Hand-over note after the visit to a firm that fits out spray drones for farm contractors.

They want a bare folding hexacopter frame with its spray tank, 2,000 a year. They add motors, propellers, pump, controller and battery, and sell the finished aircraft.

What it must do:
- Carry 16 L of spray, 16 kg, plus a battery of about 6 kg. All-up mass is about 38 kg.
- Take 150 N of thrust from any rotor or all six, and a touch-down at 1 m/s with a full tank.
- Weigh 7.5 kg with the tank empty.
- Fold by one person, without tools or loose parts, to fit 1,100 x 1,000 x 600 mm in a pick-up. Someone will push on a folded arm's end with 100 N.
- Let a contractor change a broken arm in the field without stripping the others.
- Live with dust, sun, spray chemicals and rinsing. The filler must take a 70 mm funnel and open with gloves on.

What it must fit:
- Propellers are 762 mm across. Motor pods are 90 mm across, clamp on a plain round end of 35 mm, and put the rotor's axis 72.5 mm beyond it. They must not touch the floor when the frame stands folded.
- Each motor has two 4.5 mm leads and one 3 mm signal lead, with plugs already on.
- The battery gives 44.4 V: 95 A hovering, 180 A climbing, 380 A for 10 s. Its QS10-class plug needs a push of 150 N.
- The pump's hose is 8 mm outside, 6 mm inside.

Price: they'll buy if our factory cost stays below 420 dollars.

Our side: we are a light-metal and plastics shop. We have no carbon-composite work, and none of our moulds has an unscrewing core.

# The design

**What the brief asks of the structure**

1. *Rotor circle.* Six rotors at equal angles stand as far from each other as from the centre. I put them at 800 mm, which leaves 800 − 762 = 38 mm between propeller tips. The arms must end at 800 − 72.5 = 727.5 mm.

2. *Load cases.* Hovering takes 38 × 9.81 / 6 = 62 N a rotor. Full thrust of 150 N sizes the arms. For touch-down I assume 7 g: 38 × 9.81 × 7 / 4 = 650 N a leg, an estimate to be tested.

**Which way the arms fold**

3. *Down, not sideways.* If the arms folded sideways at the same radius, a rotor's axis would end 418 − 382 = 36 mm from the next hinge's axis. Half the hinge head takes 24.5 mm of that, so a 90 mm pod can't fit. Folded down, each arm keeps its own space.

4. *Pivot 418 mm out, 433 mm above the floor.* The rotor's axis then hangs 433 − 382 = 51 mm up, and the pod clears the floor by 6 mm. A pivot 50 mm further in would put the axis almost on the floor. The fixed shells reach 81 mm past the pivot, so the folded frame is 2 × (418 + 81) = 998 mm wide.

5. *Pivot below the tube.* Thrust then lifts the tube into an upper half shell: 150 N × 382 mm = 57 N m, or about 0.9 kN at 66 mm from the pivot. With the pivot on top, thrust would open the joint and load its lock.

**A lock that a gloved hand can close**

6. *Threaded collar.* It slides along the tube and screws over both half shells. A lever latch is quicker, but needs adjusting as it wears; the collar's cone has 1.2 mm of travel in hand. The 6 mm pitch means about five turns. A rubber ring parks the loose collar on the tube, and the pod keeps it from coming off.

7. *Half threads.* Each shell carries only half of the thread, so it can be die-cast without an unscrewing core. The pivot is a 6 mm shoulder screw in plastic bushes.

8. *Stop for the hanging arm.* A spur lands on a 10 mm rubber pad. A 100 N push at the tube's end gives 31 N m, or 1.6 kN at 19.5 mm from the pivot. Over 17 x 16 mm that is 5.8 MPa. For transport a 3.2 m strap, looped round the right rear leg, goes round all six arms above the pods. Friction on each tube takes nearly a fifth of the pull, so the strap must be drawn tight span by span. With 50 N in every span, it presses each arm inward with at least 50 N, 239 mm below the pivot: 12 N m. A motor of about 1 kg, 382 mm down, asks 3.7 N m for each g of jolt, so it takes about 3 g to lift an arm off its pad.

**Arms and centre without carbon**

9. *Aluminium for arms and plates.* Carbon would be lighter, but we would have to buy it in, against the cost aim. Aluminium suits our shop, but its mass is still open with the buyer.

10. *Outer tube.* 7075-T6, 34.925 x 1.2 mm, fits the pods' 35 mm clamps. Where it leaves the shell it sees 150 × 316 / 1,036 mm³ = 46 MPa, against about 500 MPa yield.

11. *Inner arm.* A plain tube would need separate clamp blocks at the body. A hollow A380 casting can flare to 60 x 34 mm and needs none; 12,000 a year pay for the die. Its bore widens inward, so one long core draws out at the root. At the hinge sleeve it sees 150 × 446 / 1,300 mm³ = 51 MPa, against 160 MPa yield.

12. *Two plates, 34 mm apart.* At the middle of the root screws the moment is 150 × 663 = 99.5 N m, which pulls and pushes the plates with 2.7 kN. Six M4 screws at 3 N m clamp with 22.5 kN; at a friction of 0.15 they hold a little over 3.3 kN. A fifth less preload would use up that margin, so its spread must be measured. Tube spacers carry that squeeze past the thin arm. The lower plate is 3.04 mm thick, as it also carries the legs; the upper is 1.9 mm.

**Where 16 litres go**

13. *Under the body, between the legs.* A tank dropped through the centre needs an opening wider than its 360 mm, and the plates are only 344 mm across. Hung below, it slides out forward once the outlet cap and four screws are off.

14. *Splayed legs.* They start 115 mm from the centre line. Upright they would stand 230 mm apart, and the tank wouldn't pass. At 26 degrees the skids are 646 mm apart. Legs and skids share one 15.875 x 1.5 mm tube, which saves stock and fittings. Cross braces tie the legs together.

15. *Tank.* Rotation-moulded HDPE, 3 mm thick, suits this shape at 2,000 a year. Its mould can't draw threads, so both necks are moulded separately and spin-welded in. The filler opens 79 mm.

**Power, leads and liquid**

16. *Main leads.* The plug sits on the rear left leg, where its 150 N push goes into the landing gear. Two 16 mm² leads run to a board with a socket for each motor. At 380 A copper warms about 3 K a second, so 30 K in 10 s.

17. *Motor leads* run inside the arms, through a slit rubber bung at each hinge and an edge guard in the tube's mouth. The pump's lead has its own gland.

18. *Outlet.* It is at the tank's lowest point, with a strainer, a bought level sensor and a push-in elbow for the 8 mm hose. A two-way valve in the filler cap lets air in as the pump draws.

**Making**

- Die-cast A380: inner arms, hinge halves, leg sockets, tank brackets; drilled in jigs, with the legs' seats bored.
- Routed and anodised 6061: the two plates. Routed phenolic: the hatch, which insulates the controller from the terminals.
- Sawn and drilled tube: outer arms, legs, skids, braces.
- Turned: collars from fluted extrusion, spacers from tube.
- Injection-moulded: canopy and lower shell in ASA; tees and plug holder in PA6-GF30; caps and strainer in PP. Cap threads are cut afterwards.
- Moulded EPDM: boots, rim seals, bungs, tube guards. Cut: gaskets, stop pads, skid sleeves.
- Bought: screws, pivot parts, valve, sensor, elbow, plug, glands, strap.

**Assembly and service**

1. Bond the spacers into each inner arm and fit boot and bung; then bond on the fixed hinge half and its pad.
2. Lay the arms on the lower plate, add the upper plate and drive the root screws from above.
3. Fit lower shell, leg sockets, board and legs.
4. Fit plug and main leads, then hatch and canopy.
5. Fit the brackets, slide the wound strap onto the right rear leg by its sewn eye, fit braces and skids, and slide the tank in from the front.
6. Pin on the outer arms with their collars.

To change an arm, take off the canopy, lift the hatch to unplug the motor, and undo six screws. The arm slides out between the plates.

**Check against the brief**

- 16 L: to be tested; I estimate 16.5 L.
- 150 N a rotor: met in the outer tube and inner arm, as worked above. The hinge castings, at an estimated 80 of 160 MPa, and the plates, at an estimated 160 of 275 MPa, are to be tested.
- Vibration: to be tested. I estimate that an arm rings at 16 to 19 Hz, about half the rotors' speed, so they pass through it as they spin up. The test must also show that the collars, held only by friction, stay tight.
- Touch-down at 1 m/s: missed by the skids on uneven ground, as worked below; the rest is to be tested. The tank brackets see an estimated 95 MPa. Damp nylon bears about 105, which is too little under a full tank and a battery, so they are cast in A380 like the leg sockets: 160 / 95 = 1.7 to yield, for about twice the weight of nylon ones and a bored seat. Where the ground bears only the skids' foam, 108 mm past the legs, a skid sees 650 × 108 / 223 mm³ = 315 MPa, over 6061's 275: thicker skids must be worked out before release.
- 7.5 kg: missed. I estimate 8.5 kg, the price of aluminium in place of carbon; about 0.1 kg of it goes into casting the brackets and into the strap. Question to the buyer: is a frame 8.5 − 7.5 = 1 kg too heavy acceptable, or should that come off the spray?
- Folded size: met for the bare frame, 998 x 877 x 528 mm. Motors stand outward on the hanging arms, so with them on it is to be tested; 550 − 445 = 105 mm is free outside each tube's axis.
- Folding without tools or loose parts: met with the pods on, if the propellers have folding blades; rigid ones would reach the floor or stick out past the size limit, and must come off first. By weight alone the hanging arms could swing in transport, and with a motor on its end an arm could hit or pinch someone. The strap holds all six against their pads up to about 3 g, which a test drive must confirm, and stays fastened to the frame. In flight it is wound round its leg, more than 200 mm below the arms, with its buckle shut over the roll. Left loose it could reach a propeller, so it must be wound up before every take-off.
- 100 N on a folded arm: to be tested, for the pad's set, with the strap tight too.
- Pods off the floor: met on a flat floor only, by 6 mm, or 3 mm if the skids' foam is squeezed until the tees touch.
- Arm change: met, if the motor's plugs pass the arm (see below).
- Propellers and pod seat: met, 38 mm between tips and a 34.925 mm end.
- Motor leads with plugs on: the slit bungs take the leads. Whether the plugs pass the arm, 20 mm wide between its spacers, is to be tested.
- Filler: met, 79 mm. Opening it with gloves is to be tested.
- Dust, sun, chemicals and rinsing: to be tested.
- Currents, and the plug's 150 N: to be tested. The board's terminals are rated 250 A, under the 380 A peak, so they must grow unless their maker allows it for 10 s. The rotor lines have no fuse, as a blown one would bring the aircraft down; a short is left to the pack's own protection, which the buyer must confirm.
- Battery: 44.4 V met. The bay between tank and body is 100 mm high, for the pack with its plate and straps; one of 116 mm doesn't fit under this low body. Question to the buyer: how high is the pack? A taller one needs a higher body.
- Pump hose: met, 8 x 6 mm in an 8 mm elbow.
- 420 dollars: not costed, which must be done before release. Aluminium, shared tube stock and arms from one die serve it.

**Still open**

- Weight and the battery pack's height: wait for the buyer's answers.
- Before release: thicker skids, with their added mass; the board terminals' 10 s rating; the factory cost.

design.py (build123d, millimetres) builds the pieces and their assembly, and ends with product, the parts list, where each made piece names the folder of its shop programs. Its other words: bodies: what moves as one, the first standing still; joins: how the copies of a body hold; joints: a tree, each at 0 in the pose drawn; after: joints that move first; holds_by: the pair that keeps a setting, or hand, or load; flexible: thin and springy; stops: copies that meet at the end of a range; cables: drawn only; order: each copy with the way it comes from, and how far; show: about six seconds of the product at work; comes_out: pulls right out; tube: a soft hose that may be pinched shut; carries: the load of its use; yearly: how many are made in a year; spec: the ratings, loads, sizes and flows of such a product; tools: tool points with their payload. Part 1 of 3:

FILE: design.py
"""Six-arm folding spray drone frame with a 16 L tank, folded for transport. The filler points to -y."""

import math
from functools import cache

from build123d import *


# Skeleton
ARM_Z = 460  # the arms' plane above the floor
ARM_ANGLES = range(0, 360, 60)
GAP_ANGLES = range(30, 360, 60)
PIVOT_R, PIVOT_DROP = 418, 27  # fold axis: from the centre, and below the arm
ROTOR_R = 800  # the buyer's motor pods reach past the tubes' ends, so 762 mm propellers clear each other
FOLD = 90
DRAFT = 1.5

# Canopy and lower shell, heights from the arms' plane
SHELL_WALL = 2
SHELL_R = 172  # to the walls between the arms
PAD_R, PAD_W, PAD_FOOT_W = 181, 82, 89  # the raised faces that the arms pass through
SEAM = 1.6
FLOOR_Z = -28
CANOPY_SIDE = [(0, SEAM / 2), (0.9, 28), (3.5, 31), (32, 41)]  # (inset, z)
SHELL_SIDE = [(0, -SEAM / 2), (0.8, -25), (3.8, FLOOR_Z)]
HUMP = [  # z, front y, front corner, widest place, rear corner, rear y
    (29, -168, (80, -149), (164, -8), (84, 136), 162),
    (45, -160, (83, -141), (131, -10), (78, 112), 134),
    (72, -146, (84, -128), (98, -14), (63, 70), 86),
]
CHEEK = [(86, -144, 33), (112, -137, 31), (168, -39, 31), (173, 8, 31), (147, -40, 42), (108, -112, 42), (78, -108, 47), (112, -4, 47)]  # corners of the raised facet on the right flank
CROWN_Z, CROWN_Y, CROWN_R = 68, -20, 1100
VISOR_RIBS = [(-68, -153.5), (-18, -165.5), (18, -165.5), (68, -153.5)]
POSTS = [(0, -162), (0, 162), *[(sx * 123, sy * 111) for sx in (1, -1) for sy in (1, -1)]]  # canopy screws
POST_Z = 10  # where the canopy's bosses stand on the shell's posts
SEAL_T, SEAL_LIP, SEAL_H = 2, 1.2, 8  # the web is squeezed to the seam
BOOT_GROOVE, BOOT_INNER, BOOT_OUTER = 2.5, 4.5, 5.5  # above the arm's skin
BOOT_FROM, BOOT_TO, BOOT_STRETCH = 175.5, 185, 0.9
FOAM_RING_T, FOAM_RING_W = 8, 6  # foam round each leg socket, squeezed to 6

# Centre frame
LOWER_T, UPPER_T, HATCH_T, PLATE_GAP = 3.04, 1.9, 3, 34
LIGHTENING_D, SIDE_WINDOW_D, SIDE_WINDOW_R = 104, 40, 80  # in the lower plate: under the board, and before each arm
END_WINDOW = [(24, 92), (54, 144)]  # its right corners, at the front and at the rear
PLATE_R, PLATE_TIP_R, PLATE_CORNER, PLATE_NOTCH_D = 166, 172, 6, 17
UPPER_R, TONGUE_W = 126, 48  # the upper plate is a ring with a tongue over each arm
HATCH_R, HATCH_LAP = 89, 13  # to the twelve sides of the opening, and how far the hatch laps over them
HATCH_SCREW_R, SHELL_SCREW_R = 96, 80
HATCH_SLOTS = [(sx * 38, y) for sx in (1, -1) for y in (-34, 0, 34)]  # for the controller's leads
HATCH_SLOT_L, HATCH_SLOT_W = 26, 12
SPACER_D, SPACER_WALL, SPACER_CHAMFER, ROOT_SEAT_D = 7.938, 1.6, 0.3, 8  # 5/16 inch tube
ROOT_SCREWS = [(r, side * 14) for r in (112, 137, 162) for side in (1, -1)]
ROOT_SCREW_L, ROOT_WASHER_T = 45, 0.8
M3_CLEAR, M4_CLEAR, M5_CLEAR, KEY_HOLE_D = 3.4, 4.5, 5.5, 9
CLINCH = {3: (4.2, 6.3, 1.5), 4: (5.4, 7.9, 2)}  # self-clinching nuts by their thread: hole, body, height
BOARD_R, BOARD_T, BOARD_SCREW_R, BOARD_HOLE_D = 62, 2, 64, 3.2
BOARD_TURN = 60  # the main leads leave the board toward the rear left leg
MAIN_PADS, MAIN_HOLE_D = [(-11, 17), (11, 17)], 7.4  # plus, minus
TERMINAL_D, TERMINAL_H = 13, 11
SENSOR_HEADER = (0, 31)
MAIN_LEAD_HOLES = [(-98, 92), (-105, 111)]  # plus, minus; all leads pass the floor beside the battery's bay
GLAND_HOLES = [(-120, 93), (-103, -96)]  # for the sensor's lead, and for that of the buyer's pump
GROMMET_HOLE_D, GLAND_HOLE_D, PUMP_WINDOW_D = 14, 12.2, 16  # the glands are M12
LEAD_BAY = [(-80, 83), (-120, 152), (-160, 83)]  # keeps the lower plate's edge clear of the leads

# Inner arm: (from the centre, half width, half height, half width of the flat top)
ARM_ROOT = (100, 30, PLATE_GAP / 2, 19)
ARM_FLARE = [(187, *ARM_ROOT[1:]), (202, 26.6, 16, 14.8), (217, 23.6, 15, 10.8), (232, 21.7, 14.4, 8.2), (247, 20.6, 14, 7), (262, 20, 13.8, 6.5), (277, 19.7, 13.6, 6.3)]
ARM_TIP = (414, 17.8, 12.1, 5.9)
ARM_BORE = [(100, 28.4, 15.5, 18.4), (185, 27.6, 14.7, 18.4), (202, 24.4, 13.8, 14.7), (217, 21.5, 12.9, 10.7), (232, 19.7, 12.4, 8.2), (247, 18.6, 12, 7), (277, 17.7, 11.6, 6.3), (414, 15.9, 10.2, 5.9)]
GLUE_LINE = 0.2
BUNG_L, BUNG_RIM, BUNG_RIM_T, BUNG_TIGHT, BUNG_SLIT = 3, 0.9, 1.5, 0.4, 0.8
BUNG_HOLES = [(-7, 4.2), (0, 2.8), (7, 4.2)]  # place across the arm and size, for two 12 AWG leads and a signal lead

# Folding joint, along the lifted arm from its pivot
TUBE_D, TUBE_WALL, TUBE_L, TUBE_X = 34.925, 1.2, 300, 8.5  # 1 3/8 inch stock for the 35 mm motor seat; where its seat begins, clear of the fixed half's wall
SEAT_D = 35.2
GUARD_T, GUARD_L, GUARD_WALL, GUARD_TIGHT = 1, 3.5, 1.6, 0.3  # edge guard in the tube's mouth
SLEEVE_X, SLEEVE_END, SLEEVE_WALL = -64, 7, 3
SLEEVE_BANDS, BAND_W, BAND_H = (-61, -52, -18), 6, 1.2
SLEEVE_SCREWS, SLEEVE_BOSS = (-43, -28), 2
HEAD_D, HEAD_FROM, HEAD_START = 49, -15, (20, 6)  # the band that the upper half shell grows from, and the oval that it flares out of
GUSSET = [(SLEEVE_END, -12), (42, 0)]  # underside of the cheeks that carry the half shell's edges into the sleeve
WAY_STEP = 2.4  # from the arm's skin to the way for the leads
RING_D, RING_L = 38.6, 5
SADDLE_LEAN, SADDLE = 24, [(TUBE_X, -26.9), (23.5, -22)]  # it thickens the ring toward the eye: where it leaves the ring, and its foot
THREAD_D, THREAD_ROOT_D, PITCH, THREAD_X, THREAD_END = 47, 43.5, 6, 23, 62
THREAD_CREST, THREAD_FLANK, THREAD_PLAY = 1.9, 30, 0.25
CONE_D, CONE_L, LIP_D, LIP_END = 43.2, 4, 40, 81
LIP_Z, LIP_NOTCH_R = 13, 8  # the lip's underside, and the cove between it and the cone
LIP_RELIEF = 0.5  # the thin lip flares off the tube, so that thrust bears on the half shell behind it
SPLIT = 0.8  # between the half shells
EYE_R, EYE_W, PIN_D = 7, 17, 6
EYE_FACED_W, EYE_FACE_D = 16.4, 15  # flat seats for the bushes
BUSH_D, BUSH_L, BUSH_FLANGE_D, BUSH_T = 8, 8, 12, 1
HEEL_FROM, HEEL_TO, HEEL_T = 11, 28, 4.5  # the spur that stops the hanging arm: its face from the pivot, and its tip; a die casting needs its sloping back
STOP_L, STOP_W, STOP_T, STOP_CORNER = HEEL_TO - HEEL_FROM + 1, 16, 10, 1  # the pad that the spur lands on
FORK_W, FORK_GAP, LEAD_IN = 29.7, 19, 0.4
FORK = [(-48, -9), (-28, -32), (-8, -38)]  # underside of the cheeks
TUBE_SCREW_X, TUBE_SCREW_Z, TUBE_HOLE_D = 16, -24, 4.2
SPUR_HOLLOWS, SPUR_HOLLOW_W = [(9.5, TUBE_SCREW_Z), (5, -34)], 8.2  # where each begins, and its roof
COLLAR_X, COLLAR_L, COLLAR_GRIP_L, COLLAR_THREAD_L = 31, 57, 36, 21  # as locked
COLLAR_D, COLLAR_NECK_D, COLLAR_FLUTES, FLUTE_R, FLUTE_DEPTH = 57, 46, 12, 5, 2.4
COLLAR_RELIEF_D, COLLAR_LIP_D, COLLAR_END_D = 48, 40.6, 35.6
TAKE_UP = 1.2  # the collar can be turned so much further on its cone as it wears
O_RING_AT, O_RING_GROOVE_D, O_RING_GROOVE_W = 53.5, 38.5, 2.5  # the ring is squeezed by a tenth, and has silicone grease
COLLAR_BACK = [30, 6, 30, 90, 42, 36]  # how far each collar stands from its locked place
TUBE_FROM = TUBE_X + GUARD_T
COLLAR_FREE, COLLAR_PARK = 54, TUBE_FROM + TUBE_L - COLLAR_X - COLLAR_L  # where it passes the lip, and at the tube's end

# Landing gear
LEG_D, LEG_WALL, SPLAY = 15.875, 1.5, 26
SKID_X, SKID_L, LEG_Y = 323, 480, 62
FOAM_D, FOAM_L = 28, 140
SKID_Z = FOAM_D / 2
LEG_FROM, LEG_L = 11, 448  # along the leg from the skid's axis
BRACE_D, BRACE_WALL, BRACE_AT, BRACE_SHORT = 12.7, 1, 120, 15
BRACKET_AT, HOLDER_AT = 281, 398
CLAMP_WALL, CLAMP_PLAY, SLIT, SLIT_L = 3, 0.2, 1.5, 16
EAR_D, EAR_H, EAR_OUT, EAR_IN = 9.5, 5.5, 4.7, 5.5  # clamp ears: across, to each side of the slit, screw from the tube and from the mouth
NUT_AF, NUT_SUNK, CROSS_H = 5.7, 2, 11.2
TEE_L, TEE_MOUTH = 30, 38
BRACE_TEE_L, BRACE_TEE_MOUTH, BRACE_TEE_GAP = 40, 39, 0.6
BRACE_PIN_AT, LEG_PIN_AT = 22, 11  # cross screws: through the brace from the leg, and through the leg from its top
RING_W, BRACKET_W, BRACKET_H, BRACKET_T, CHANNEL_W = 34, 17, 10, 4, 10.6
RING_BELOW, BRACKET_ROOT = 12, (-2.5, -13)  # from the cross screw: the ring's lower end, and the foot of the arm's webs
BRACKET_SLOT = 1.5  # the tank's screw may stand so far to each side, as the tank's shrinkage varies
SOCKET_L, SOCKET_D, SOCKET_SLIT, FLANGE_T = 27, 16, 2.8, 7
FLANGE_X, FLANGE_W, FLANGE_R = (92, 142), 26, 3.5
FLANGE_SCREWS = [(98, 0), (136, -7), (136, 7)]
PLUG_AT, PLUG_W, PLUG_H, PLUG_SCREWS = 46, 40, 20, 50  # main plug behind the rear left leg
PLUG_FRONT, PLUG_BACK, PLUG_POLES = 22, 10, 19
HOLDER_W, TAB_H, TAB_T, TAB_RIM, TAB_RIM_W = 33, 31, 3.5, 2.5, 12
STRAP_AT, STRAP_W, STRAP_ROLL_D = 190, 20, 72  # the hanging arms' strap, wound up on the right rear leg: 3.2 m, 1.2 thick

# Tank, heights from its parting line. Blocks: z and the right half of the outline, inside the edge radius
TANK_Z, TANK_WALL, TANK_EDGE = 283, 3, 10
TANK_FRONT = [
    (50, [(56, -200), (117, -163), (135, -106), (110, -100)]), (20, [(100, -76)]), (0, [(62, -220), (146, -172), (170, -98), (124, -76)]),
    (-45, [(60, -212), (140, -166), (162, -116), (122, -96)]), (-88, [(40, -160), (96, -134), (110, -112)]),
]
TANK_BROW = [(59, [(69, -189), (69, -172)]), (46, [(96, -174), (96, -150)])]
TANK_BELLY = [
    (26, [(118, -120), (118, 106), (54, 182)]), (0, [(128, -120), (128, 112), (60, 194)]), (-54, [(126, -120), (126, 96), (58, 186)]),
    (-84, [(36, -154), (90, -130)]), (-96, [(116, -80), (122, 24), (50, 130)]), (-130, [(28, -28), (28, 28)]),
]
TANK_RAIL = [(42, [(102, -110), (132, -110), (132, 80), (102, 128)]), (22, [(40, -110), (40, 150)]), (0, [(36, -112), (156, -112), (156, 76), (104, 146), (36, 160)])]
TANK_RIB = [(39, [(46, -130), (74, -130), (74, 132), (46, 150)]), (14, [(30, -134), (88, -134), (88, 140), (30, 168)])]  # the buyer's battery plate, with its straps, screws onto two of them
TANK_HAUNCH = [(0, [(100, -112), (138, -112), (137, 99), (90, 150)]), (-18, [(100, -112), (120, -112), (120, 84), (80, 134)])]
TANK_SHOULDER = [(54, [(106, 52), (126, 52), (122, 88), (106, 112)]), (12, [(96, 36), (138, 36), (132, 92), (96, 128)])]
NOSE_Y, NOSE_R, NOSE_FLARE, NOSE_CHIN, NOSE_SLOPE = -238, 65, 14, -10, 38
FILLER_Y, FILLER_Z, FILLER_TILT, FILLER_D = -240, 63, 10, 84
DECK_INSERTS = [(sx * x, y, z) for sx in (1, -1) for x, y, z in ((106, -112, 60), (123, -112, 60), (116, -45, 52), (116, 10, 52), (67, -50, 49), (67, 0, 49))]
TANK_SCREW_X = 151
NECK_D, NECK_H, NECK_WALL, NECK_FOOT, NECK_PILOT = 102, 19, 3, 1.5, 6  # the plain pilot squares the cap before its thread starts
CAP_PITCH, CAP_THREAD_H, CAP_CREST, CAP_PLAY = 5, 2, 1, 0.5  # the coarse thread of both caps, and its play on each side
CAP_D, CAP_WALL, CAP_RIM_Z, CAP_DISH_D, CAP_DISH, CAP_FLUTES = 110, 3, 2, 78, 4, 8
VENT_STEM_D, VENT_D, VENT_R, VENTS = 4, 2, 4.5, 3  # under a two-way valve
OUTLET_D, OUTLET_HOLE_D, OUTLET_H, OUTLET_SKIRT = 56, 42, 20, 17
PORT_X, PORT_D, PORT_PITCH, PORT_L = 12.5, 13.16, 1.337, 10  # G1/4
STRAINER_D, STRAINER_H, STRAINER_WALL = 43, 18.2, 1.2  # it ends short of the neck's shoulder, so that the cap tightens on its gasket
GASKET_T, GASKET_SET, GASKET_SEAT = 2, 1.7, 1.1  # free, squeezed, and the depth of its seat
SPONGE_T, SPONGE_SET = 3, 2  # the filler's gasket, free and squeezed
HOSE_D, HOSE_BORE, HOSE_L, HOSE_BEND = 8, 6, 100, 40
SENSOR_H = 12
MAIN_LEAD_D, MAIN_LEAD_BEND, MAIN_LEAD_KNEE, SENSOR_LEAD_D = 8.5, 27, 82, 4
LEG_TIES, BRACE_TIES = (200, 350), (-110, -190)

UP = (Align.CENTER, Align.CENTER, Align.MIN)
DOWN = (Align.CENTER, Align.CENTER, Align.MAX)
ALONG_X = Plane.YZ.location  # lays a piece's z along x
LOWER_Z, UPPER_Z = -PLATE_GAP / 2 - LOWER_T, PLATE_GAP / 2 + UPPER_T  # outer faces of the two plates
LEDGE_Z = TANK_Z - TANK_EDGE
SUMP_Z = TANK_BELLY[-1][0] - TANK_EDGE


def tan(degrees):
    return math.tan(math.radians(degrees))


def sin(degrees):
    return math.sin(math.radians(degrees))


def cos(degrees):
    return math.cos(math.radians(degrees))


def turned(x, y, angle):
    return x * cos(angle) - y * sin(angle), x * sin(angle) + y * cos(angle)


def leg_point(along, y):
    """A point on the axis of a leg on the right side."""
    return Vector(SKID_X - along * sin(SPLAY), y, SKID_Z + along * cos(SPLAY))


def turn_profile(points, axis=Axis.Z):
    """The solid that a closed line of (radius, height) sweeps."""
    with BuildPart() as turned_part:
        with BuildSketch(Plane.XZ):
            Polygon(*(points if axis == Axis.Z else [(h, r) for r, h in points]), align=None)
        revolve(axis=axis)
    return turned_part.part


def tube(d, wall, length):
    with BuildPart() as stock:
        with BuildSketch():
            Circle(d / 2)
            Circle(d / 2 - wall, mode=Mode.SUBTRACT)
        extrude(amount=length)
    return stock.part


def thread_groove(bottom_r, bottom_w, depth, start, turns, pitch=PITCH):
    """One solid for each turn of a right-handed groove about z; depth runs from its bottom to its mouth."""
    flare = abs(depth) * tan(THREAD_FLANK)
    with BuildPart() as groove:
        with BuildSketch(Plane.XZ):
            Polygon((bottom_r, -bottom_w / 2), (bottom_r + depth, -bottom_w / 2 - flare), (bottom_r + depth, bottom_w / 2 + flare), (bottom_r, bottom_w / 2), align=None)
        sweep(path=Edge.make_helix(pitch, pitch, bottom_r), is_frenet=True)
    return [Pos(0, 0, start + k * pitch) * groove.part for k in range(turns)]


BRACE_L = round(2 * (leg_point(BRACE_AT, 0).X - BRACE_SHORT), 1)


# Canopy and lower shell

def shell_outline(inset, wall=0.0):
    """The body's plan: a hexagon with a raised face for each arm."""
    foot = (SHELL_R - PAD_FOOT_W / 2 * sin(30)) / cos(30)
    pad = [(foot, -PAD_FOOT_W / 2), (PAD_R, -PAD_W / 2), (PAD_R, PAD_W / 2), (foot, PAD_FOOT_W / 2)]
    size = 1 - inset / SHELL_R
    with BuildSketch() as plan:
        Polygon(*[turned(x * size, y * size, a) for a in ARM_ANGLES for x, y in pad], align=None)
        if wall:
            offset(amount=-wall, kind=Kind.INTERSECTION)
    return plan.sketch


@cache
def shell_body(side, wall=0.0):
    """The solid under a side line of (inset, z); with wall, the room inside it."""
    way = math.copysign(1, side[-1][1])
    slopes = [math.atan2(b[0] - a[0], abs(b[1] - a[1])) for a, b in zip(side, side[1:])] + [math.pi / 2]
    sections = [Pos(0, 0, side[0][1] - way * bool(wall)) * shell_outline(0, wall)]
    for (inset, z), a, b in zip(side[1:], slopes, slopes[1:]):
        mitre = wall / math.cos((b - a) / 2)
        sections.append(Pos(0, 0, z - way * mitre * math.sin((a + b) / 2)) * shell_outline(inset, mitre * math.cos((a + b) / 2)))
    with BuildPart() as body:
        loft(sections, ruled=True)
    return body.part


def hump_outline(row, wall):
    z, front, (fx, fy), (sx, sy), (rx, ry), rear = row
    fx, fy, sx, rx, ry = fx - 0.7 * wall, fy + wall, sx - wall, rx - 0.6 * wall, ry - 0.9 * wall
    with BuildSketch(Plane.XY.offset(z - 0.45 * wall)) as plan:
        with BuildLine():
            ThreePointArc((-fx, fy), (0, front + wall), (fx, fy))
            ThreePointArc((fx, fy), (sx, sy), (rx, ry))
            ThreePointArc((rx, ry), (0, rear - wall), (-rx, ry))
            ThreePointArc((-rx, ry), (-sx, sy), (-fx, fy))
        make_face()
    return plan.sketch


@cache
def canopy_body(wall=0.0):
    """The canopy as a solid: walls and shoulder, and the crowned hump with its visor and cheeks."""
    with BuildPart() as body:
        loft([hump_outline(row, wall) for row in HUMP])
        with Locations(Location((0, CROWN_Y, CROWN_Z - CROWN_R), (0, 90, 0))):
            Sphere(CROWN_R - wall, rotation=(0, 0, 90), mode=Mode.INTERSECT)
        add(shell_body(tuple(CANOPY_SIDE), wall))
        for side in (1, -1):
            with BuildPart():
                ConvexPolyhedron([(side * x, y, high) for x, y, z in CHEEK for high in (z, POST_Z)])
                if wall:
                    offset(amount=-wall, kind=Kind.INTERSECTION)
    return body.part


def arm_section(r, half_w, half_h, flat, grow=0.0):
    """A section of the inner arm: flat above and below, with elliptic sides."""
    with BuildSketch() as section:
        Rectangle(2 * flat, 2 * (half_h + grow))
        for side, keep in ((1, Keep.TOP), (-1, Keep.BOTTOM)):
            with BuildSketch():
                with Locations((side * flat, 0)):
                    Ellipse(half_w - flat + grow, half_h + grow, rotation=90 - 90 * side)
                split(bisect_by=Plane.YZ.offset(side * flat), keep=keep)
    return Plane.YZ.offset(r) * section.sketch


@cache
def arm_openings():
    """What the six boots take out of canopy and shell."""
    with BuildPart() as opening:
        extrude(arm_section(BOOT_FROM, *ARM_ROOT[1:], BOOT_GROOVE), BOOT_TO - BOOT_FROM, dir=(1, 0, 0))
    return [Rot(0, 0, a) * opening.part for a in ARM_ANGLES]


def post_angle(x, y):
    """The way from a canopy screw to the wall beside it."""
    return 30 + 60 * round((math.degrees(math.atan2(y, x)) - 30) / 60)


@cache
def canopy_bosses():
    with BuildPart() as bosses:
        for x, y in POSTS:
            with Locations(Location((x, y, POST_Z), (0, 0, post_angle(x, y)))):
                Cone(4, 4.7, 50, align=UP)
                with Locations(Location((5.5, 0, 2), (90, 0, 0))):
                    Wedge(11, 48, 1.2, 0, -0.45, 11, 1.65, align=(Align.CENTER, Align.MIN, Align.CENTER))  # rib to the wall
        add(canopy_body(SHELL_WALL / 2), mode=Mode.INTERSECT)
        with Locations(*[(x, y, POST_Z) for x, y in POSTS]):
            Cylinder(2, 7, align=UP, mode=Mode.SUBTRACT)  # seat of an M3 insert
            Cone(1.95, 1.3, 50, align=UP, mode=Mode.SUBTRACT)
    return bosses.part


@cache
def make_canopy():
    with BuildPart() as canopy:
        add(canopy_body())
        for x, y in VISOR_RIBS:
            with BuildSketch(Plane.XY.offset(31)):
                with Locations((x, y)):
                    Circle(2.8)
            with BuildSketch(Plane.XY.offset(56)):
                with Locations((x * 1.01, y + 12.6)):
                    Circle(1.8)
            loft()
        add(canopy_body(SHELL_WALL), mode=Mode.SUBTRACT)
        add(canopy_bosses())
        add(arm_openings(), mode=Mode.SUBTRACT)
    return canopy.part


FLANGE_L = FLANGE_X[1] - FLANGE_X[0]
FLANGE_PLACES = [(sx * sum(FLANGE_X) / 2, sy * LEG_Y) for sx in (1, -1) for sy in (1, -1)]


def round_flange(grow):
    """Length, width and corner radius of an outline round a leg socket's flange."""
    return FLANGE_L + 2 * grow, FLANGE_W + 2 * grow, FLANGE_R + grow


def shell_windows():
    """The holes in the shell's floor: for four leg sockets, two grommets and two cable glands."""
    with BuildSketch(Plane.XY.offset(FLOOR_Z)) as windows:
        with Locations(*FLANGE_PLACES):
            RectangleRounded(*round_flange(0.75))
        with Locations(*MAIN_LEAD_HOLES):
            Circle(GROMMET_HOLE_D / 2)
        with Locations(*GLAND_HOLES):
            Circle(GLAND_HOLE_D / 2)
    return windows.sketch


FOAM_RING = (round_flange(0.2 + FOAM_RING_W), round_flange(0.2))  # outside, inside


def make_socket_gasket():
    """Closed-cell foam between the shell's floor and the lower plate, drawn free: together they squeeze it by a quarter"""
    with BuildPart() as gasket:
        with BuildSketch():
            RectangleRounded(*FOAM_RING[0])
            RectangleRounded(*FOAM_RING[1], mode=Mode.SUBTRACT)
        extrude(amount=FOAM_RING_T)
    return gasket.part


def shell_posts():
    """The hollow posts for the canopy's screws and for the shell's own: place, top and bore radius"""
    return [(place, POST_Z, 3.6) for place in POSTS] + [(turned(SHELL_SCREW_R, 0, a), LOWER_Z, 4.2) for a in GAP_ANGLES]


@cache
def make_lower_shell():
    with BuildPart() as shell:
        add(shell_body(tuple(SHELL_SIDE)))
        add(shell_body(tuple(SHELL_SIDE), SHELL_WALL), mode=Mode.SUBTRACT)
        for (x, y), top, r in shell_posts():
            high = top - FLOOR_Z
            with Locations((x, y, FLOOR_Z + 1)):
                Cone(r + 1.7 + high * tan(1), r + 1.7, high - 1, align=UP)
            with Locations((x, y, FLOOR_Z)):
                Cone(r + high * tan(1), r, high - SHELL_WALL, align=UP, mode=Mode.SUBTRACT)
                Cylinder(M3_CLEAR / 2, high, align=UP, mode=Mode.SUBTRACT)
        extrude(shell_windows(), SHELL_WALL, mode=Mode.SUBTRACT)
        add(arm_openings(), mode=Mode.SUBTRACT)
    return shell.part


def between_arms(clear):
    """The room between the first two arms, so far from the axis of each."""
    with BuildPart() as room:
        with BuildSketch():
            Polygon((clear / tan(30), clear), (2 * PAD_R, clear), turned(2 * PAD_R, -clear, 60), align=None)
        extrude(amount=SEAL_H, both=True)
    return room.part


@cache
def make_rim_seal():
    """A T-shaped strip between the two rims. Its lip locates the canopy, and its web butts on the boots."""
    lip = SHELL_WALL + 0.15
    with BuildPart() as seal:
        extrude(shell_outline(0, lip), SEAL_H / 2, both=True)
        extrude(shell_outline(0, lip + SEAL_LIP), SEAL_H / 2, both=True, mode=Mode.SUBTRACT)
        add(between_arms(ARM_ROOT[1] + BOOT_INNER + 0.2), mode=Mode.INTERSECT)
        with BuildPart():
            extrude(shell_outline(0, 0.2), SEAL_T / 2, both=True)
            extrude(shell_outline(0, lip + 0.3), SEAL_T / 2, both=True, mode=Mode.SUBTRACT)
            add(between_arms(ARM_ROOT[1] + BOOT_GROOVE - 0.2), mode=Mode.INTERSECT)
    return seal.part


@cache
def make_arm_boot():
    steps = [(BOOT_FROM, PAD_R - SHELL_WALL - 0.8, BOOT_INNER), (BOOT_FROM, BOOT_TO, BOOT_GROOVE + 0.05)]
    with BuildPart() as boot:
        extrude(arm_section(PAD_R + 0.05, *ARM_ROOT[1:], BOOT_OUTER), BOOT_TO - PAD_R - 0.05, dir=(1, 0, 0))
        fillet(boot.faces().sort_by(Axis.X)[-1].edges(), 2)
        for start, end, grow in steps:
            extrude(arm_section(start, *ARM_ROOT[1:], grow), end - start, dir=(1, 0, 0))
        extrude(arm_section(BOOT_FROM, *ARM_ROOT[1:], -BOOT_STRETCH), BOOT_TO - BOOT_FROM, dir=(1, 0, 0), mode=Mode.SUBTRACT)
    return boot.part


# Tank

FILLER = Location((0, FILLER_Y, FILLER_Z), (FILLER_TILT, 0, 0))


def tank_block(rows, sides, wall):
    """One rounded block of the tank, through the corners that its rows give."""
    with BuildPart() as block:
        ConvexPolyhedron([(side * x, y, z) for z, corners in rows for x, y in corners for side in sides])
        offset(amount=TANK_EDGE - wall)
    return block.part


def tank_nose(wall):
    """Round in front, it widens into the tank and leans 2 degrees to both sides of the parting line."""
    r = NOSE_R - wall
    side = turned(r, 0, -NOSE_FLARE)
    root = (side[0] + 110 * sin(NOSE_FLARE), side[1] + 110 * cos(NOSE_FLARE))
    with BuildPart() as nose:
        with BuildSketch(Pos(0, NOSE_Y)):
            with BuildLine():
                ThreePointArc((-side[0], side[1]), (0, -r), side)
                Polyline(side, root, (-root[0], root[1]), (-side[0], side[1]))
            make_face()
        extrude(amount=100, both=True, taper=2)
        top = Plane(FILLER).offset(-wall)
        back = Plane(FILLER * Location((0, NOSE_R - 4, 0), (-40, 0, 0))).offset(-wall)
        chin = Plane((0, NOSE_Y - NOSE_R, NOSE_CHIN), z_dir=(0, -sin(NOSE_SLOPE), -cos(NOSE_SLOPE))).offset(-wall)
        for plane in (top, back, chin, Plane((0, 0, -68), z_dir=(0, 0, -1)).offset(-wall)):
            split(bisect_by=plane, keep=Keep.BOTTOM)
        fillet([e for f in nose.faces().filter_by(GeomType.PLANE) if abs(f.normal_at().Z) > 0.5 for e in f.edges() if e.center().Y < NOSE_Y + 85], 8 - wall)
    return nose.part


def tank_inserts():
    """The heat-set inserts: place, pointing out of the wall, and thread and length."""
    above = [(Pos(*place), 4, 8) for place in DECK_INSERTS]
    below = [(Location((sx * TANK_SCREW_X, sy * LEG_Y, -TANK_EDGE), (180, 0, 0)), 5, 10) for sx in (1, -1) for sy in (1, -1)]
    return above + below


@cache
def tank_body(wall=0.0):
    """The shut tank as it leaves the mould; with wall, the room inside it."""
    with BuildPart() as body:
        for rows in (TANK_BELLY, TANK_FRONT, TANK_BROW):
            add(tank_block(rows, (1, -1), wall))
        for rows in (TANK_RAIL, TANK_HAUNCH, TANK_RIB, TANK_SHOULDER):
            add([tank_block(rows, (side,), wall) for side in (1, -1)])
        add(tank_nose(wall))
        for place, d, length in tank_inserts():  # the wall wraps round each insert
            r, deep = (d + 1) / 2, length + wall
            corner = [(r + 0.9 * wall, -length - 0.45 * wall), (r + 0.4 * wall, -deep)] if wall else [(r, -deep)]
            add(place * turn_profile([(0, 1), (r + 1.25 * wall, 1), *corner, (0, -deep)]), mode=Mode.SUBTRACT)
    return body.part


@cache
def make_tank():
    with BuildPart() as tank:
        add(tank_body())
        add(tank_body(TANK_WALL), mode=Mode.SUBTRACT)
        with Locations(FILLER):
            Cylinder(FILLER_D / 2, 2 * TANK_WALL + 2, mode=Mode.SUBTRACT)
        with Locations((0, 0, SUMP_Z)):
            Cylinder(OUTLET_HOLE_D / 2, 2 * TANK_WALL + 2, mode=Mode.SUBTRACT)
    return tank.part


CAP_ROOT_W = CAP_PITCH - CAP_CREST - 2 * CAP_THREAD_H * tan(THREAD_FLANK)
CAP_RELIEF = 1.5 * CAP_PITCH
CAP_GROOVE_Z = CAP_PITCH / 2 + CAP_PLAY * tan(THREAD_FLANK) - 0.02  # along the neck: the gasket lifts the cap onto the thread's flanks


def screw_neck(d, high, hole_d):
    """Spin-welded into a hole of the tank, flush inside. It is a piece of its own, as the tank's two-part mould draws no thread"""
    r, spigot, pilot = d / 2, hole_d / 2 - 0.2, high - NECK_PILOT
    root, run = r - CAP_THREAD_H, CAP_THREAD_H * tan(THREAD_FLANK)
    bore = root - NECK_WALL
    with BuildPart() as neck:
        add(turn_profile([
            (spigot - 2.4, -TANK_WALL), (spigot - 0.6, -TANK_WALL), (spigot - 0.05, 1 - TANK_WALL), (spigot, 0), (root - 0.1, 0), (root - 0.1, 2), (r, 2 + run), (r, pilot - run),
            (root - 0.1, pilot), (root - 0.4, high), (bore + 0.3, high), (bore, 3), (spigot - 2.3, 3),
        ]))
        for groove in thread_groove(root, CAP_ROOT_W, CAP_THREAD_H + 0.3, -CAP_PITCH, 5, CAP_PITCH):
            add(groove, mode=Mode.SUBTRACT)
        add(turn_profile([(bore, 0), (r, 0), (r, NECK_FOOT), (bore, NECK_FOOT + 0.3)]))
    return neck.part


def make_filler_neck():
    return screw_neck(NECK_D, NECK_H, FILLER_D)


def make_outlet_neck():
    return screw_neck(OUTLET_D, OUTLET_H, OUTLET_HOLE_D)


def cap_core_d(d):
    return d - 2 * (CAP_THREAD_H - CAP_PLAY)


def seat_d(d):
    """The gasket's seat at the bottom of a cap stays as moulded, a little under the thread's core."""
    return cap_core_d(d) - 0.8


def cap_bore(d, mouth, bottom, moulded):
    """A cap's bore from its mouth inward. Its thread is cut, as the moulds have no unscrewing core"""
    r, core, seat, way = d / 2 + CAP_PLAY + 0.1, cap_core_d(d) / 2, seat_d(d) / 2, math.copysign(1, bottom - mouth)
    step = bottom - way * GASKET_SEAT
    relief = step - way * CAP_RELIEF
    bore = [(seat + 0.2, mouth + way * (r - seat - 0.2))] if moulded else [(core, mouth + way * (r - core)), (core, relief), (r, relief), (r, step), (seat, step)]
    return [(r, mouth), *bore, (seat, bottom)]


def cap_grooves(d, start):
    return thread_groove(d / 2 + CAP_PLAY, CAP_CREST, -CAP_THREAD_H - 0.1, start, 3, CAP_PITCH)


@cache
def filler_cap_body(moulded):
    r, under, dish = CAP_D / 2, NECK_H + SPONGE_SET, CAP_DISH_D / 2
    top, bore = under + CAP_WALL, cap_bore(NECK_D, CAP_RIM_Z, under, moulded)
    with BuildPart() as cap:
        add(turn_profile([(0, top - CAP_DISH), (dish - 3, top - CAP_DISH), (dish, top), (r - 0.4, top), (r, CAP_RIM_Z), *bore, (dish + 1.5, under), (dish - 1.5, under - CAP_DISH), (0, under - CAP_DISH)]))
        fillet(cap.edges().group_by(Axis.Z)[-1].sort_by(SortBy.RADIUS)[-1], 2.5)
        with Locations((0, 0, 6)):
            with PolarLocations(r + 39.2, CAP_FLUTES, 180 / CAP_FLUTES):
                Cone(40, 40.4, top, align=UP, mode=Mode.SUBTRACT)  # finger flats
        Cylinder(VENT_STEM_D / 2, top, align=UP, mode=Mode.SUBTRACT)
        with PolarLocations(VENT_R, VENTS):
            Cylinder(VENT_D / 2, top, align=UP, mode=Mode.SUBTRACT)  # air comes in as the pump draws
    return cap.part


def make_filler_cap():
    with BuildPart() as cap:
        add(filler_cap_body(False))
        for groove in cap_grooves(NECK_D, CAP_GROOVE_Z - CAP_PITCH / 2):
            add(groove, rotation=(0, 0, 180), mode=Mode.SUBTRACT)
    return cap.part


FILLER_GASKET = (seat_d(NECK_D) + 0.8, NECK_D - 14)  # outside, inside; it stays in the cap
OUTLET_GASKET = (seat_d(OUTLET_D), STRAINER_D + 2)


def make_filler_gasket():
    """Closed-cell EPDM sponge, which a hand's 2 N m on the cap squeezes by a third"""
    return tube(FILLER_GASKET[0], (FILLER_GASKET[0] - FILLER_GASKET[1]) / 2, SPONGE_T)


def make_outlet_gasket():
    return tube(OUTLET_GASKET[0], (OUTLET_GASKET[0] - OUTLET_GASKET[1]) / 2, GASKET_T)


@cache
def outlet_cap_body(moulded):
    r, high = OUTLET_D / 2, OUTLET_SKIRT + GASKET_SET
    with BuildPart() as cap:
        add(turn_profile([(0, 0), *reversed(cap_bore(OUTLET_D, high, 0, moulded)), (r + 2.8, high), (r + 2.5, -2), (r + 1.5, -CAP_WALL), (0, -CAP_WALL)]))
        with Locations((0, 0, high)):
            with PolarLocations(r + 1.9, 12, 15):
                Cone(1.2, 1.5, high + 1, align=DOWN)  # grip ribs
        with Locations((PORT_X, 0, 0), (-PORT_X, 0, 0)):
            Cone(9.3, 9.6, PORT_L, align=DOWN)
            Cone(5.6, 5.3, PORT_L, align=DOWN, mode=Mode.SUBTRACT)
    return cap.part


def make_outlet_cap():
    with BuildPart() as cap:
        add(outlet_cap_body(False))
        for groove in cap_grooves(OUTLET_D, OUTLET_H + GASKET_SET - CAP_GROOVE_Z - 2.5 * CAP_PITCH):
            add(groove, rotation=(0, 0, 180), mode=Mode.SUBTRACT)
        with Locations((PORT_X, 0, 0), (-PORT_X, 0, 0)):
            Cylinder(PORT_D / 2, PORT_L, align=DOWN, mode=Mode.SUBTRACT)  # G1/4 for the fitting and the sensor
    return cap.part


@cache
def make_strainer():
    """A pierced cup over the ports; the gasket centres it, and the neck's shoulder keeps it down"""
    r, high, wall = STRAINER_D / 2, STRAINER_H, STRAINER_WALL
    with BuildPart() as strainer:
        add(turn_profile([(r - wall, 0), (r + 0.8, 0), (r + 0.8, GASKET_SET - 0.1), (r, GASKET_SET - 0.1), (r - 0.6, high), (0, high), (0, high - wall), (r - 0.6 - wall, high - wall)]))
        with BuildSketch(Plane.XY.offset(high)):
            for ring in range(1, 5):
                with PolarLocations(4 * ring, 6 * ring):
                    Circle(0.9)
        extrude(amount=-wall, mode=Mode.SUBTRACT)
    return strainer.part


# Centre frame

def around(points, angles=ARM_ANGLES):
    return [turned(x, y, a) for a in angles for x, y in points]


def twelve_sides(tip, side):
    """Corners of a plan with six sides across the arms and six between them."""
    y = (side - tip * cos(30)) / sin(30)
    return around([(tip, -y), (tip, y)])


ROOT_HOLES = around(ROOT_SCREWS)
HATCH_HOLES = around([(HATCH_SCREW_R, 0)], GAP_ANGLES)
SHELL_HOLES = around([(SHELL_SCREW_R, 0)], GAP_ANGLES)
BOARD_HOLES = around([(BOARD_SCREW_R, 0)], GAP_ANGLES)
SOCKET_HOLES = [(sx * x, sy * LEG_Y + y) for sx in (1, -1) for sy in (1, -1) for x, y in FLANGE_SCREWS]
KEY_HOLES = [place for place in SOCKET_HOLES if math.hypot(*place) < UPPER_R]


def hatch_outline(r):
    with BuildSketch() as outline:
        Polygon(*twelve_sides(r, r), align=None)
        fillet(outline.vertices(), PLATE_CORNER)
    return outline.sketch


def plate(outline, holes, thickness):
    with BuildPart() as sheet:
        extrude(outline, thickness)
        for d, places in holes:
            with Locations(*places):
                Cylinder(d / 2, thickness, align=UP, mode=Mode.SUBTRACT)
    return sheet.part


def make_lower_plate():
    with BuildSketch() as outline:
        Polygon(*twelve_sides(PLATE_TIP_R, PLATE_R), align=None)
        Polygon(*LEAD_BAY, align=None, mode=Mode.SUBTRACT)
        with PolarLocations(0, 2):
            Polygon(*END_WINDOW, *[(-x, y) for x, y in reversed(END_WINDOW)], align=None, mode=Mode.SUBTRACT)
        fillet(outline.vertices(), PLATE_CORNER)
        for x, y in POSTS:
            with Locations(Location((x, y), post_angle(x, y)) * Pos(PLATE_NOTCH_D / 2, 0)):
                SlotCenterToCenter(PLATE_NOTCH_D, PLATE_NOTCH_D, mode=Mode.SUBTRACT)
    screws = [(CLINCH[4][0], ROOT_HOLES), (CLINCH[3][0], SHELL_HOLES), (M3_CLEAR, BOARD_HOLES), (M4_CLEAR, SOCKET_HOLES)]
    windows = [(PUMP_WINDOW_D, GLAND_HOLES[1:]), (SIDE_WINDOW_D, around([(SIDE_WINDOW_R, 0)])), (LIGHTENING_D, [(0, 0)])]
    return plate(outline.sketch, screws + windows, LOWER_T)


def make_upper_plate():
    """The leg sockets' screws come out past it or through it."""
    half = TONGUE_W / 2
    foot = (UPPER_R - half * sin(30)) / cos(30)
    with BuildSketch() as outline:
        Polygon(*around([(foot, -half), (PLATE_TIP_R, -half), (PLATE_TIP_R, half), (foot, half)]), align=None)
        fillet(outline.vertices(), PLATE_CORNER)
        add(hatch_outline(HATCH_R), mode=Mode.SUBTRACT)
    return plate(outline.sketch, [(M4_CLEAR, ROOT_HOLES), (CLINCH[3][0], HATCH_HOLES), (KEY_HOLE_D, KEY_HOLES)], UPPER_T)


def make_hatch_plate():
    """It carries the buyer's controller, and insulates it from the terminals below."""
    with BuildSketch() as outline:
        add(hatch_outline(HATCH_R + HATCH_LAP))
        with Locations(*HATCH_SLOTS):
            SlotOverall(HATCH_SLOT_L, HATCH_SLOT_W, mode=Mode.SUBTRACT)
    return plate(outline.sketch, [(M3_CLEAR, HATCH_HOLES)], HATCH_T)


def make_spacer():
    """Six are bonded through each arm's root, and take the screws' squeeze off its thin walls."""
    r, edge = SPACER_D / 2, SPACER_CHAMFER
    return turn_profile([(r - SPACER_WALL, 0), (r - edge, 0), (r, edge), (r, PLATE_GAP - edge), (r - edge, PLATE_GAP), (r - SPACER_WALL, PLATE_GAP)])


BOARD_CORNERS = twelve_sides(BOARD_R, BOARD_SCREW_R + 5.5)


def make_power_board():
    with BuildPart() as board:
        with BuildSketch():
            Polygon(*BOARD_CORNERS, align=None)
            with Locations(*BOARD_HOLES):
                Circle(BOARD_HOLE_D / 2, mode=Mode.SUBTRACT)
            with Locations(*MAIN_PADS):
                Circle(MAIN_HOLE_D / 2, mode=Mode.SUBTRACT)
        extrude(amount=BOARD_T)
    return board.part


# Arms

def arm_taper(r):
    """The row of the inner arm's straight taper at r."""
    share = (r - ARM_FLARE[-1][0]) / (ARM_TIP[0] - ARM_FLARE[-1][0])
    return tuple(a + (b - a) * share for a, b in zip(ARM_FLARE[-1], ARM_TIP))


@cache
def arm_skin():
    with BuildPart() as skin:
        loft([arm_section(*ARM_ROOT), arm_section(*ARM_FLARE[0])])
        loft([arm_section(*row) for row in ARM_FLARE])
        loft([arm_section(*ARM_FLARE[-1]), arm_section(*ARM_TIP)])
    return skin.part


@cache
def arm_core():
    with BuildPart() as core:
        loft([arm_section(*row) for row in ARM_BORE], ruled=True)
    return core.part


@cache
def arm_casting():
    with BuildPart() as arm:
        add(arm_skin())
        add(arm_core(), mode=Mode.SUBTRACT)
    return arm.part


def make_inner_arm():
    with BuildPart() as arm:
        add(arm_casting())
        with Locations(*ROOT_SCREWS):
            Cylinder(ROOT_SEAT_D / 2, PLATE_GAP + 2, mode=Mode.SUBTRACT)
        with Locations(*[(PIVOT_R + x, 0) for x in SLEEVE_SCREWS]):
            Cylinder(M3_CLEAR / 2, PLATE_GAP, align=UP, mode=Mode.SUBTRACT)
    return arm.part


def make_arm_bung():
    """Seals round the buyer's motor leads, which are laid in through its slit with their plugs on.

    The arm's bore presses the slit shut, and the rim lies in a groove between the arm's end and the hinge"""
    bore = ARM_BORE[-1][1:]
    with BuildPart() as bung:
        extrude(arm_section(0, *bore, BUNG_RIM), BUNG_RIM_T, dir=(1, 0, 0))
        extrude(arm_section(0, *bore, BUNG_TIGHT), BUNG_L, dir=(-1, 0, 0))
        with BuildSketch(Plane.YZ):
            for y, d in BUNG_HOLES:
                with Locations((y, 0)):
                    Circle(d / 2)
            with Locations((BUNG_HOLES[0][0], 0)):
                Rectangle(2 * bore[0], BUNG_SLIT, align=(Align.MIN, Align.CENTER))
        extrude(amount=BUNG_L, both=True, mode=Mode.SUBTRACT)
    return bung.part


def make_tube_guard():
    """Covers the sawn edge that the motor leads cross. Their 50 mm of slack for the fold lies in the tube"""
    seat = TUBE_D / 2 - TUBE_WALL + GUARD_TIGHT
    bore = seat - GUARD_WALL
    with BuildPart() as guard:
        add(turn_profile([(bore, 0), (TUBE_D / 2, 0), (TUBE_D / 2, GUARD_T), (seat, GUARD_T), (seat, GUARD_T + GUARD_L - 1), (seat - 0.6, GUARD_T + GUARD_L), (bore, GUARD_T + GUARD_L)]))
        fillet(guard.edges().filter_by(GeomType.CIRCLE).group_by(Axis.Z)[0].sort_by(SortBy.RADIUS)[0], 1.5)
    return guard.part


THREAD_DEPTH = (THREAD_D - THREAD_ROOT_D) / 2
GROOVE_W = PITCH - THREAD_CREST - 2 * THREAD_DEPTH * tan(THREAD_FLANK)
COLLAR_GROOVE_W = round(THREAD_CREST + 2 * THREAD_PLAY * (1 - tan(THREAD_FLANK)), 1)


@cache
def thread_barrel():
    """The coarse thread and the cone that the two half shells share, along x."""
    r, foot = THREAD_D / 2, CONE_D / 2
    with BuildPart() as barrel:
        add(turn_profile([(0, THREAD_X), (foot, THREAD_X), (r, THREAD_X + 1.5), (r, THREAD_END - 1.5), (foot, THREAD_END), (LIP_D / 2, THREAD_END + CONE_L), (0, THREAD_END + CONE_L)]))
        for groove in thread_groove(THREAD_ROOT_D / 2, GROOVE_W, THREAD_DEPTH + 0.3, COLLAR_X - 2.5 * PITCH, 8):
            add(groove, mode=Mode.SUBTRACT)
    return barrel.part.moved(ALONG_X)


def sleeve_section(x, grow):
    return arm_section(x, *arm_taper(PIVOT_R + x)[1:], grow)


@cache
def sleeve_core():
    """The fixed half's tapered seat with its lead-in, the shoulder for the arm's end, the groove for the bung, and the way for the leads."""
    tip = ARM_TIP[0] - PIVOT_R
    groove, wide = tip + BUNG_RIM_T + 0.1, ARM_BORE[-1][1] - ARM_TIP[1] + BUNG_RIM + 0.1
    with BuildPart() as core:
        loft([sleeve_section(SLEEVE_X - 1, GLUE_LINE + 1), sleeve_section(SLEEVE_X + 1, GLUE_LINE), sleeve_section(tip, GLUE_LINE)], ruled=True)
        loft([sleeve_section(tip, wide + 0.1), sleeve_section(groove, wide)])
        loft([sleeve_section(groove, 0.2 - WAY_STEP), sleeve_section(SLEEVE_END + 1, -WAY_STEP)])
    return core.part


def sleeve_top(x):
    return round(arm_taper(PIVOT_R + x)[2] + SLEEVE_WALL + SLEEVE_BOSS, 1)


def drafted_slab(y, lean_x=0.0):
    """The room between two faces, y to each side at the pivot, that close downward by 1 degree."""
    with BuildPart() as slab:
        Box(200, 200, 200)
        for side in (1, -1):
            split(bisect_by=Plane((0, side * y, -PIVOT_DROP), z_dir=(-tan(lean_x), side, -tan(math.copysign(1, y))) if y > 0 else (0, -side, tan(1))), keep=Keep.BOTTOM)
    return slab.part


def arch(r, x):
    """A half round at x, on two sides that open downward to the pivot's height."""
    spring = turned(r, 0, DRAFT)
    foot = (spring[0] + (PIVOT_DROP + spring[1]) * tan(DRAFT), -PIVOT_DROP)
    with BuildSketch(Plane.YZ.offset(x)) as section:
        with BuildLine():
            ThreePointArc(spring, (0, r), (-spring[0], spring[1]))
            Polyline((-spring[0], spring[1]), (-foot[0], foot[1]), foot, spring)
        make_face()
    return section.sketch


def over_split(z):
    """The room above the line on which the two half shells part, lifted by z."""
    (x0, z0), (x1, z1) = GUSSET
    with BuildPart() as room:
        with BuildSketch(Plane.XZ) as side:
            Polygon((2 * x0 - x1, 2 * z0 - z1 + z), (x1, z1 + z), (2 * LIP_END, z1 + z), (2 * LIP_END, HEAD_D), (2 * x0 - x1, HEAD_D), align=None)
            fillet(side.vertices().group_by(Axis.X)[1], 30 - z)
        extrude(amount=HEAD_D, both=True)
    return room.part


@cache
def fixed_half_casting():
    with BuildPart() as half:
        with BuildSketch(Plane.YZ.offset(HEAD_FROM)):
            Ellipse(*HEAD_START)
        with BuildSketch(Plane.YZ.offset(SLEEVE_END)):
            Circle(HEAD_D / 2)
        loft()
        add(turn_profile([(0, SLEEVE_END), (HEAD_D / 2, SLEEVE_END), (HEAD_D / 2, THREAD_X), (CONE_D / 2, COLLAR_X), (0, COLLAR_X)], Axis.X))
        add(thread_barrel())
        add(turn_profile([(0, THREAD_END + CONE_L), (LIP_D / 2, THREAD_END + CONE_L), (LIP_D / 2, LIP_END), (0, LIP_END)], Axis.X))
        add(over_split(SPLIT / 2), mode=Mode.INTERSECT)
        with BuildSketch(Plane.XZ) as notch:  # under the lip
            Polygon((THREAD_END + CONE_L + 0.3, 0), (LIP_END + 1, 0), (LIP_END + 1, LIP_Z + 3), (THREAD_END + CONE_L + 2, LIP_Z), align=None)
            fillet(notch.vertices().sort_by(Axis.X)[1], LIP_NOTCH_R)
        extrude(amount=HEAD_D, both=True, mode=Mode.SUBTRACT)
        loft([sleeve_section(SLEEVE_X, SLEEVE_WALL), sleeve_section(SLEEVE_END, SLEEVE_WALL)])
        for x in SLEEVE_BANDS:
            steps = ((-BAND_W / 2 + 0.1, -0.2), (-BAND_W / 2 + 1, BAND_H), (BAND_W / 2 - 1, BAND_H), (BAND_W / 2 - 0.1, -0.2))
            loft([sleeve_section(x + dx, SLEEVE_WALL + grow) for dx, grow in steps], ruled=True)
        for x in SLEEVE_SCREWS:
            with Locations((x, 0, sleeve_top(x))):
                Cone(4.2, 3.5, SLEEVE_BOSS + 1.5, align=DOWN)
        with BuildPart():  # the fork
            with BuildSketch(Plane.XZ):
                Polygon(*FORK, (0, -PIVOT_DROP - EYE_R), (0, -PIVOT_DROP), (EYE_R, -PIVOT_DROP), (EYE_R + 1, FORK[0][1]), align=None)
                with Locations((0, -PIVOT_DROP)):
                    Circle(EYE_R)
            extrude(amount=FORK_W, both=True)
            add(drafted_slab(FORK_W / 2), mode=Mode.INTERSECT)
        with BuildPart(mode=Mode.SUBTRACT) as gap:  # its roof is the seat of the stop pad
            add(drafted_slab(-FORK_GAP / 2))
            split(bisect_by=Plane.XY.offset(STOP_T - PIVOT_DROP), keep=Keep.BOTTOM)
            fillet(gap.edges().filter_by(Axis.X).group_by(Axis.Z)[-1], 1.2)
        seat, recess = SEAT_D / 2, RING_D / 2 + 0.4
        relief = [(recess, 0), (recess, THREAD_X - 1), (seat, COLLAR_X + 2), (seat, THREAD_END + CONE_L), (seat + LIP_RELIEF, LIP_END + 1)]
        with BuildPart(mode=Mode.SUBTRACT):  # room for the tube, and for the moving half's ring as it swings in
            loft([arch(r, x) for r, x in relief], ruled=True)
            split(bisect_by=Plane((SLEEVE_END + 0.5, 0, 0), z_dir=(1, 0, -tan(1))))
        add(sleeve_core(), mode=Mode.SUBTRACT)
    return half.part


PIN = Location((0, 0, -PIVOT_DROP), (-90, 0, 0))  # its z is the arm's y
EYE_FACES = [PIN * Rot(turn, 0, 0) * Pos(0, 0, EYE_FACED_W / 2) for turn in (0, 180)]

@cache
def make_fixed_half():
    with BuildPart() as half:
        add(fixed_half_casting())
        with Locations(PIN):
            Cylinder(PIN_D / 2 + 0.015, 2 * FORK_W, mode=Mode.SUBTRACT)
        with Locations(PIN * Pos(0, 0, FORK_W / 2)):
            Cone(PIN_D / 2 - LEAD_IN, PIN_D / 2 + 3 * LEAD_IN, 4 * LEAD_IN, mode=Mode.SUBTRACT)
        with Locations(*[(x, 0) for x in SLEEVE_SCREWS]):
            Cylinder(1.5, HEAD_D, align=UP, mode=Mode.SUBTRACT)  # M3
    return half.part


@cache
def moving_half_core():
    return turn_profile([(0, TUBE_X), (SEAT_D / 2 + 0.4, TUBE_X), (SEAT_D / 2, TUBE_X + 0.4), (SEAT_D / 2, LIP_END), (0, LIP_END)], Axis.X)


def pivot_core():
    with BuildPart() as core:
        Cone(BUSH_D / 2 - 0.7, BUSH_D / 2 - 0.3, EYE_W + 2)
    return PIN * core.part


RING_FACE = Plane((TUBE_X + RING_L, 0, 0), z_dir=(1, 0, tan(2)))


@cache
def moving_half_casting():
    root, tip = -PIVOT_DROP - HEEL_FROM, -PIVOT_DROP - HEEL_TO
    heel = [(-0.75 * EYE_R, -PIVOT_DROP - 0.62 * EYE_R), (-(HEEL_TO - HEEL_FROM) * tan(1), root), (0, tip), (HEEL_T, tip)]
    with BuildPart() as half:
        add(turn_profile([(0, TUBE_X), (RING_D / 2, TUBE_X), (RING_D / 2, TUBE_X + RING_L + 1), (CONE_D / 2, THREAD_X), (0, THREAD_X)], Axis.X))
        add(thread_barrel())
        y, z = turned(RING_D / 2 - 0.05, 0, -SADDLE_LEAN)
        for x, foot in SADDLE:
            with BuildSketch(Plane.YZ.offset(x)):
                Polygon((y, z), (-y, z), (-EYE_FACED_W / 2, foot), (EYE_FACED_W / 2, foot), align=None)
        loft()
        with BuildPart(mode=Mode.SUBTRACT):  # only the ring goes right round the tube
            add(over_split(-SPLIT / 2))
            split(bisect_by=RING_FACE)
        with BuildPart():  # the eye, with the spur that swings up into the fork
            with BuildSketch(Plane.XZ):
                Polygon((-EYE_R * sin(20), EYE_R * cos(20) - PIVOT_DROP), *heel, (THREAD_X + 5, -22), (THREAD_X + 5, -16), (TUBE_X, -16), (TUBE_X, -SEAT_D / 2 - 0.4), align=None)
                with Locations((0, -PIVOT_DROP)):
                    Circle(EYE_R)
            extrude(amount=EYE_W, both=True)
            add(drafted_slab(EYE_W / 2, 1), mode=Mode.INTERSECT)
        for x, z in SPUR_HOLLOWS:
            with BuildSketch(Pos(x, 0, z)):
                SlotOverall(COLLAR_X, SPUR_HOLLOW_W, align=(Align.MIN, Align.CENTER))
            extrude(amount=tip - z, taper=-DRAFT, mode=Mode.SUBTRACT)
        with Locations(*EYE_FACES):
            Cylinder(EYE_FACE_D / 2, BUSH_T, align=UP, mode=Mode.SUBTRACT)
        add([moving_half_core(), pivot_core()], mode=Mode.SUBTRACT)
    return half.part


@cache
def make_moving_half():
    with BuildPart() as half:
        add(moving_half_casting())
        with Locations(PIN):
            Cylinder(BUSH_D / 2, 2 * EYE_W, mode=Mode.SUBTRACT)
        with Locations(*EYE_FACES):
            Cone(BUSH_D / 2 - LEAD_IN, BUSH_D / 2 + 3 * LEAD_IN, 4 * LEAD_IN, mode=Mode.SUBTRACT)
        with Locations((TUBE_SCREW_X, 0, 0)):
            Cylinder(2, -TUBE_SCREW_Z, align=DOWN, mode=Mode.SUBTRACT)  # M4
    return half.part


def make_stop_pad():
    """90 Shore rubber. It takes up the 5 J of an arm that is let fall with its motor"""
    with BuildPart() as pad:
        with BuildSketch():
            RectangleRounded(STOP_L, STOP_W, STOP_CORNER)
        extrude(amount=STOP_T)
    return pad.part


def make_outer_tube():
    with BuildPart() as outer:
        add(tube(TUBE_D, TUBE_WALL, TUBE_L))
        with Locations(Location((0, 0, TUBE_SCREW_X - TUBE_FROM), (90, 0, 0))):
            Cylinder(TUBE_HOLE_D / 2, TUBE_D, align=UP, mode=Mode.SUBTRACT)  # for the safety screw
    return outer.part


def collar_section():
    with BuildSketch() as section:
        Circle(COLLAR_D / 2)
        with PolarLocations(COLLAR_D / 2 - FLUTE_DEPTH + FLUTE_R, COLLAR_FLUTES):
            Circle(FLUTE_R, mode=Mode.SUBTRACT)
    return section.sketch


CONE_SLOPE = (CONE_D - LIP_D) / 2 / CONE_L
COLLAR_CONE_Z, COLLAR_LIP_Z = THREAD_END - COLLAR_X + TAKE_UP, LIP_END - COLLAR_X + TAKE_UP
COLLAR_BORE = [  # from the mouth: thread, relief, the cone that draws the half shells together, room for the lip, end
    (THREAD_ROOT_D / 2 + THREAD_PLAY + 1, 0), (THREAD_ROOT_D / 2 + THREAD_PLAY, 1), (THREAD_ROOT_D / 2 + THREAD_PLAY, COLLAR_CONE_Z), (CONE_D / 2 - TAKE_UP * CONE_SLOPE, COLLAR_CONE_Z),
    (COLLAR_LIP_D / 2, THREAD_END - COLLAR_X + (CONE_D - COLLAR_LIP_D) / 2 / CONE_SLOPE), (COLLAR_LIP_D / 2, COLLAR_LIP_Z), (COLLAR_END_D / 2, COLLAR_LIP_Z), (COLLAR_END_D / 2, COLLAR_L),
]
COLLAR_NECK = [(COLLAR_NECK_D / 2 - 2, COLLAR_L), (COLLAR_NECK_D / 2 - 0.5, COLLAR_L - 3), (COLLAR_NECK_D / 2, COLLAR_GRIP_L + 3), (COLLAR_D / 2 + 0.5, COLLAR_GRIP_L - 2)]
COLLAR_MOUTH = [(COLLAR_D / 2 + 0.5, 2), (COLLAR_D / 2 - 1.5, 0)]


@cache
def make_collar():
    with BuildPart() as collar:
        extrude(collar_section(), COLLAR_L)
        add(turn_profile(COLLAR_BORE + COLLAR_NECK + COLLAR_MOUTH), mode=Mode.INTERSECT)
        with Locations((0, 0, COLLAR_THREAD_L)):
            Cylinder(COLLAR_RELIEF_D / 2, COLLAR_CONE_Z - COLLAR_THREAD_L, align=UP, mode=Mode.SUBTRACT)
        with Locations((0, 0, O_RING_AT)):
            Cylinder(O_RING_GROOVE_D / 2, O_RING_GROOVE_W, mode=Mode.SUBTRACT)
        for groove in thread_groove(THREAD_D / 2 + THREAD_PLAY, COLLAR_GROOVE_W, -THREAD_DEPTH - 0.3, -PITCH, 5):
            add(groove, mode=Mode.SUBTRACT)
    return collar.part


# Landing gear. Fittings have their leg along z, and x pointing outward

def barrel(d, length):
    with BuildPart() as sleeve:
        Cylinder(d / 2 + CLAMP_WALL, length, align=UP)
    return sleeve.part


def ear_places(d, sides, inset=EAR_IN):
    """Clamp screws lie along y, beside a mouth at z = 0."""
    return [Location((side * (d / 2 + EAR_OUT), 0, inset), (-90, 0, 0)) for side in sides]


def screw_bosses(places, d, high):
    with BuildPart() as bosses:
        for way in (0, 180):
            with Locations(*[p * Rot(way, 0, 0) for p in places]):
                Cone(d / 2, d / 2 - high * tan(DRAFT), high, align=UP)
    return bosses.part
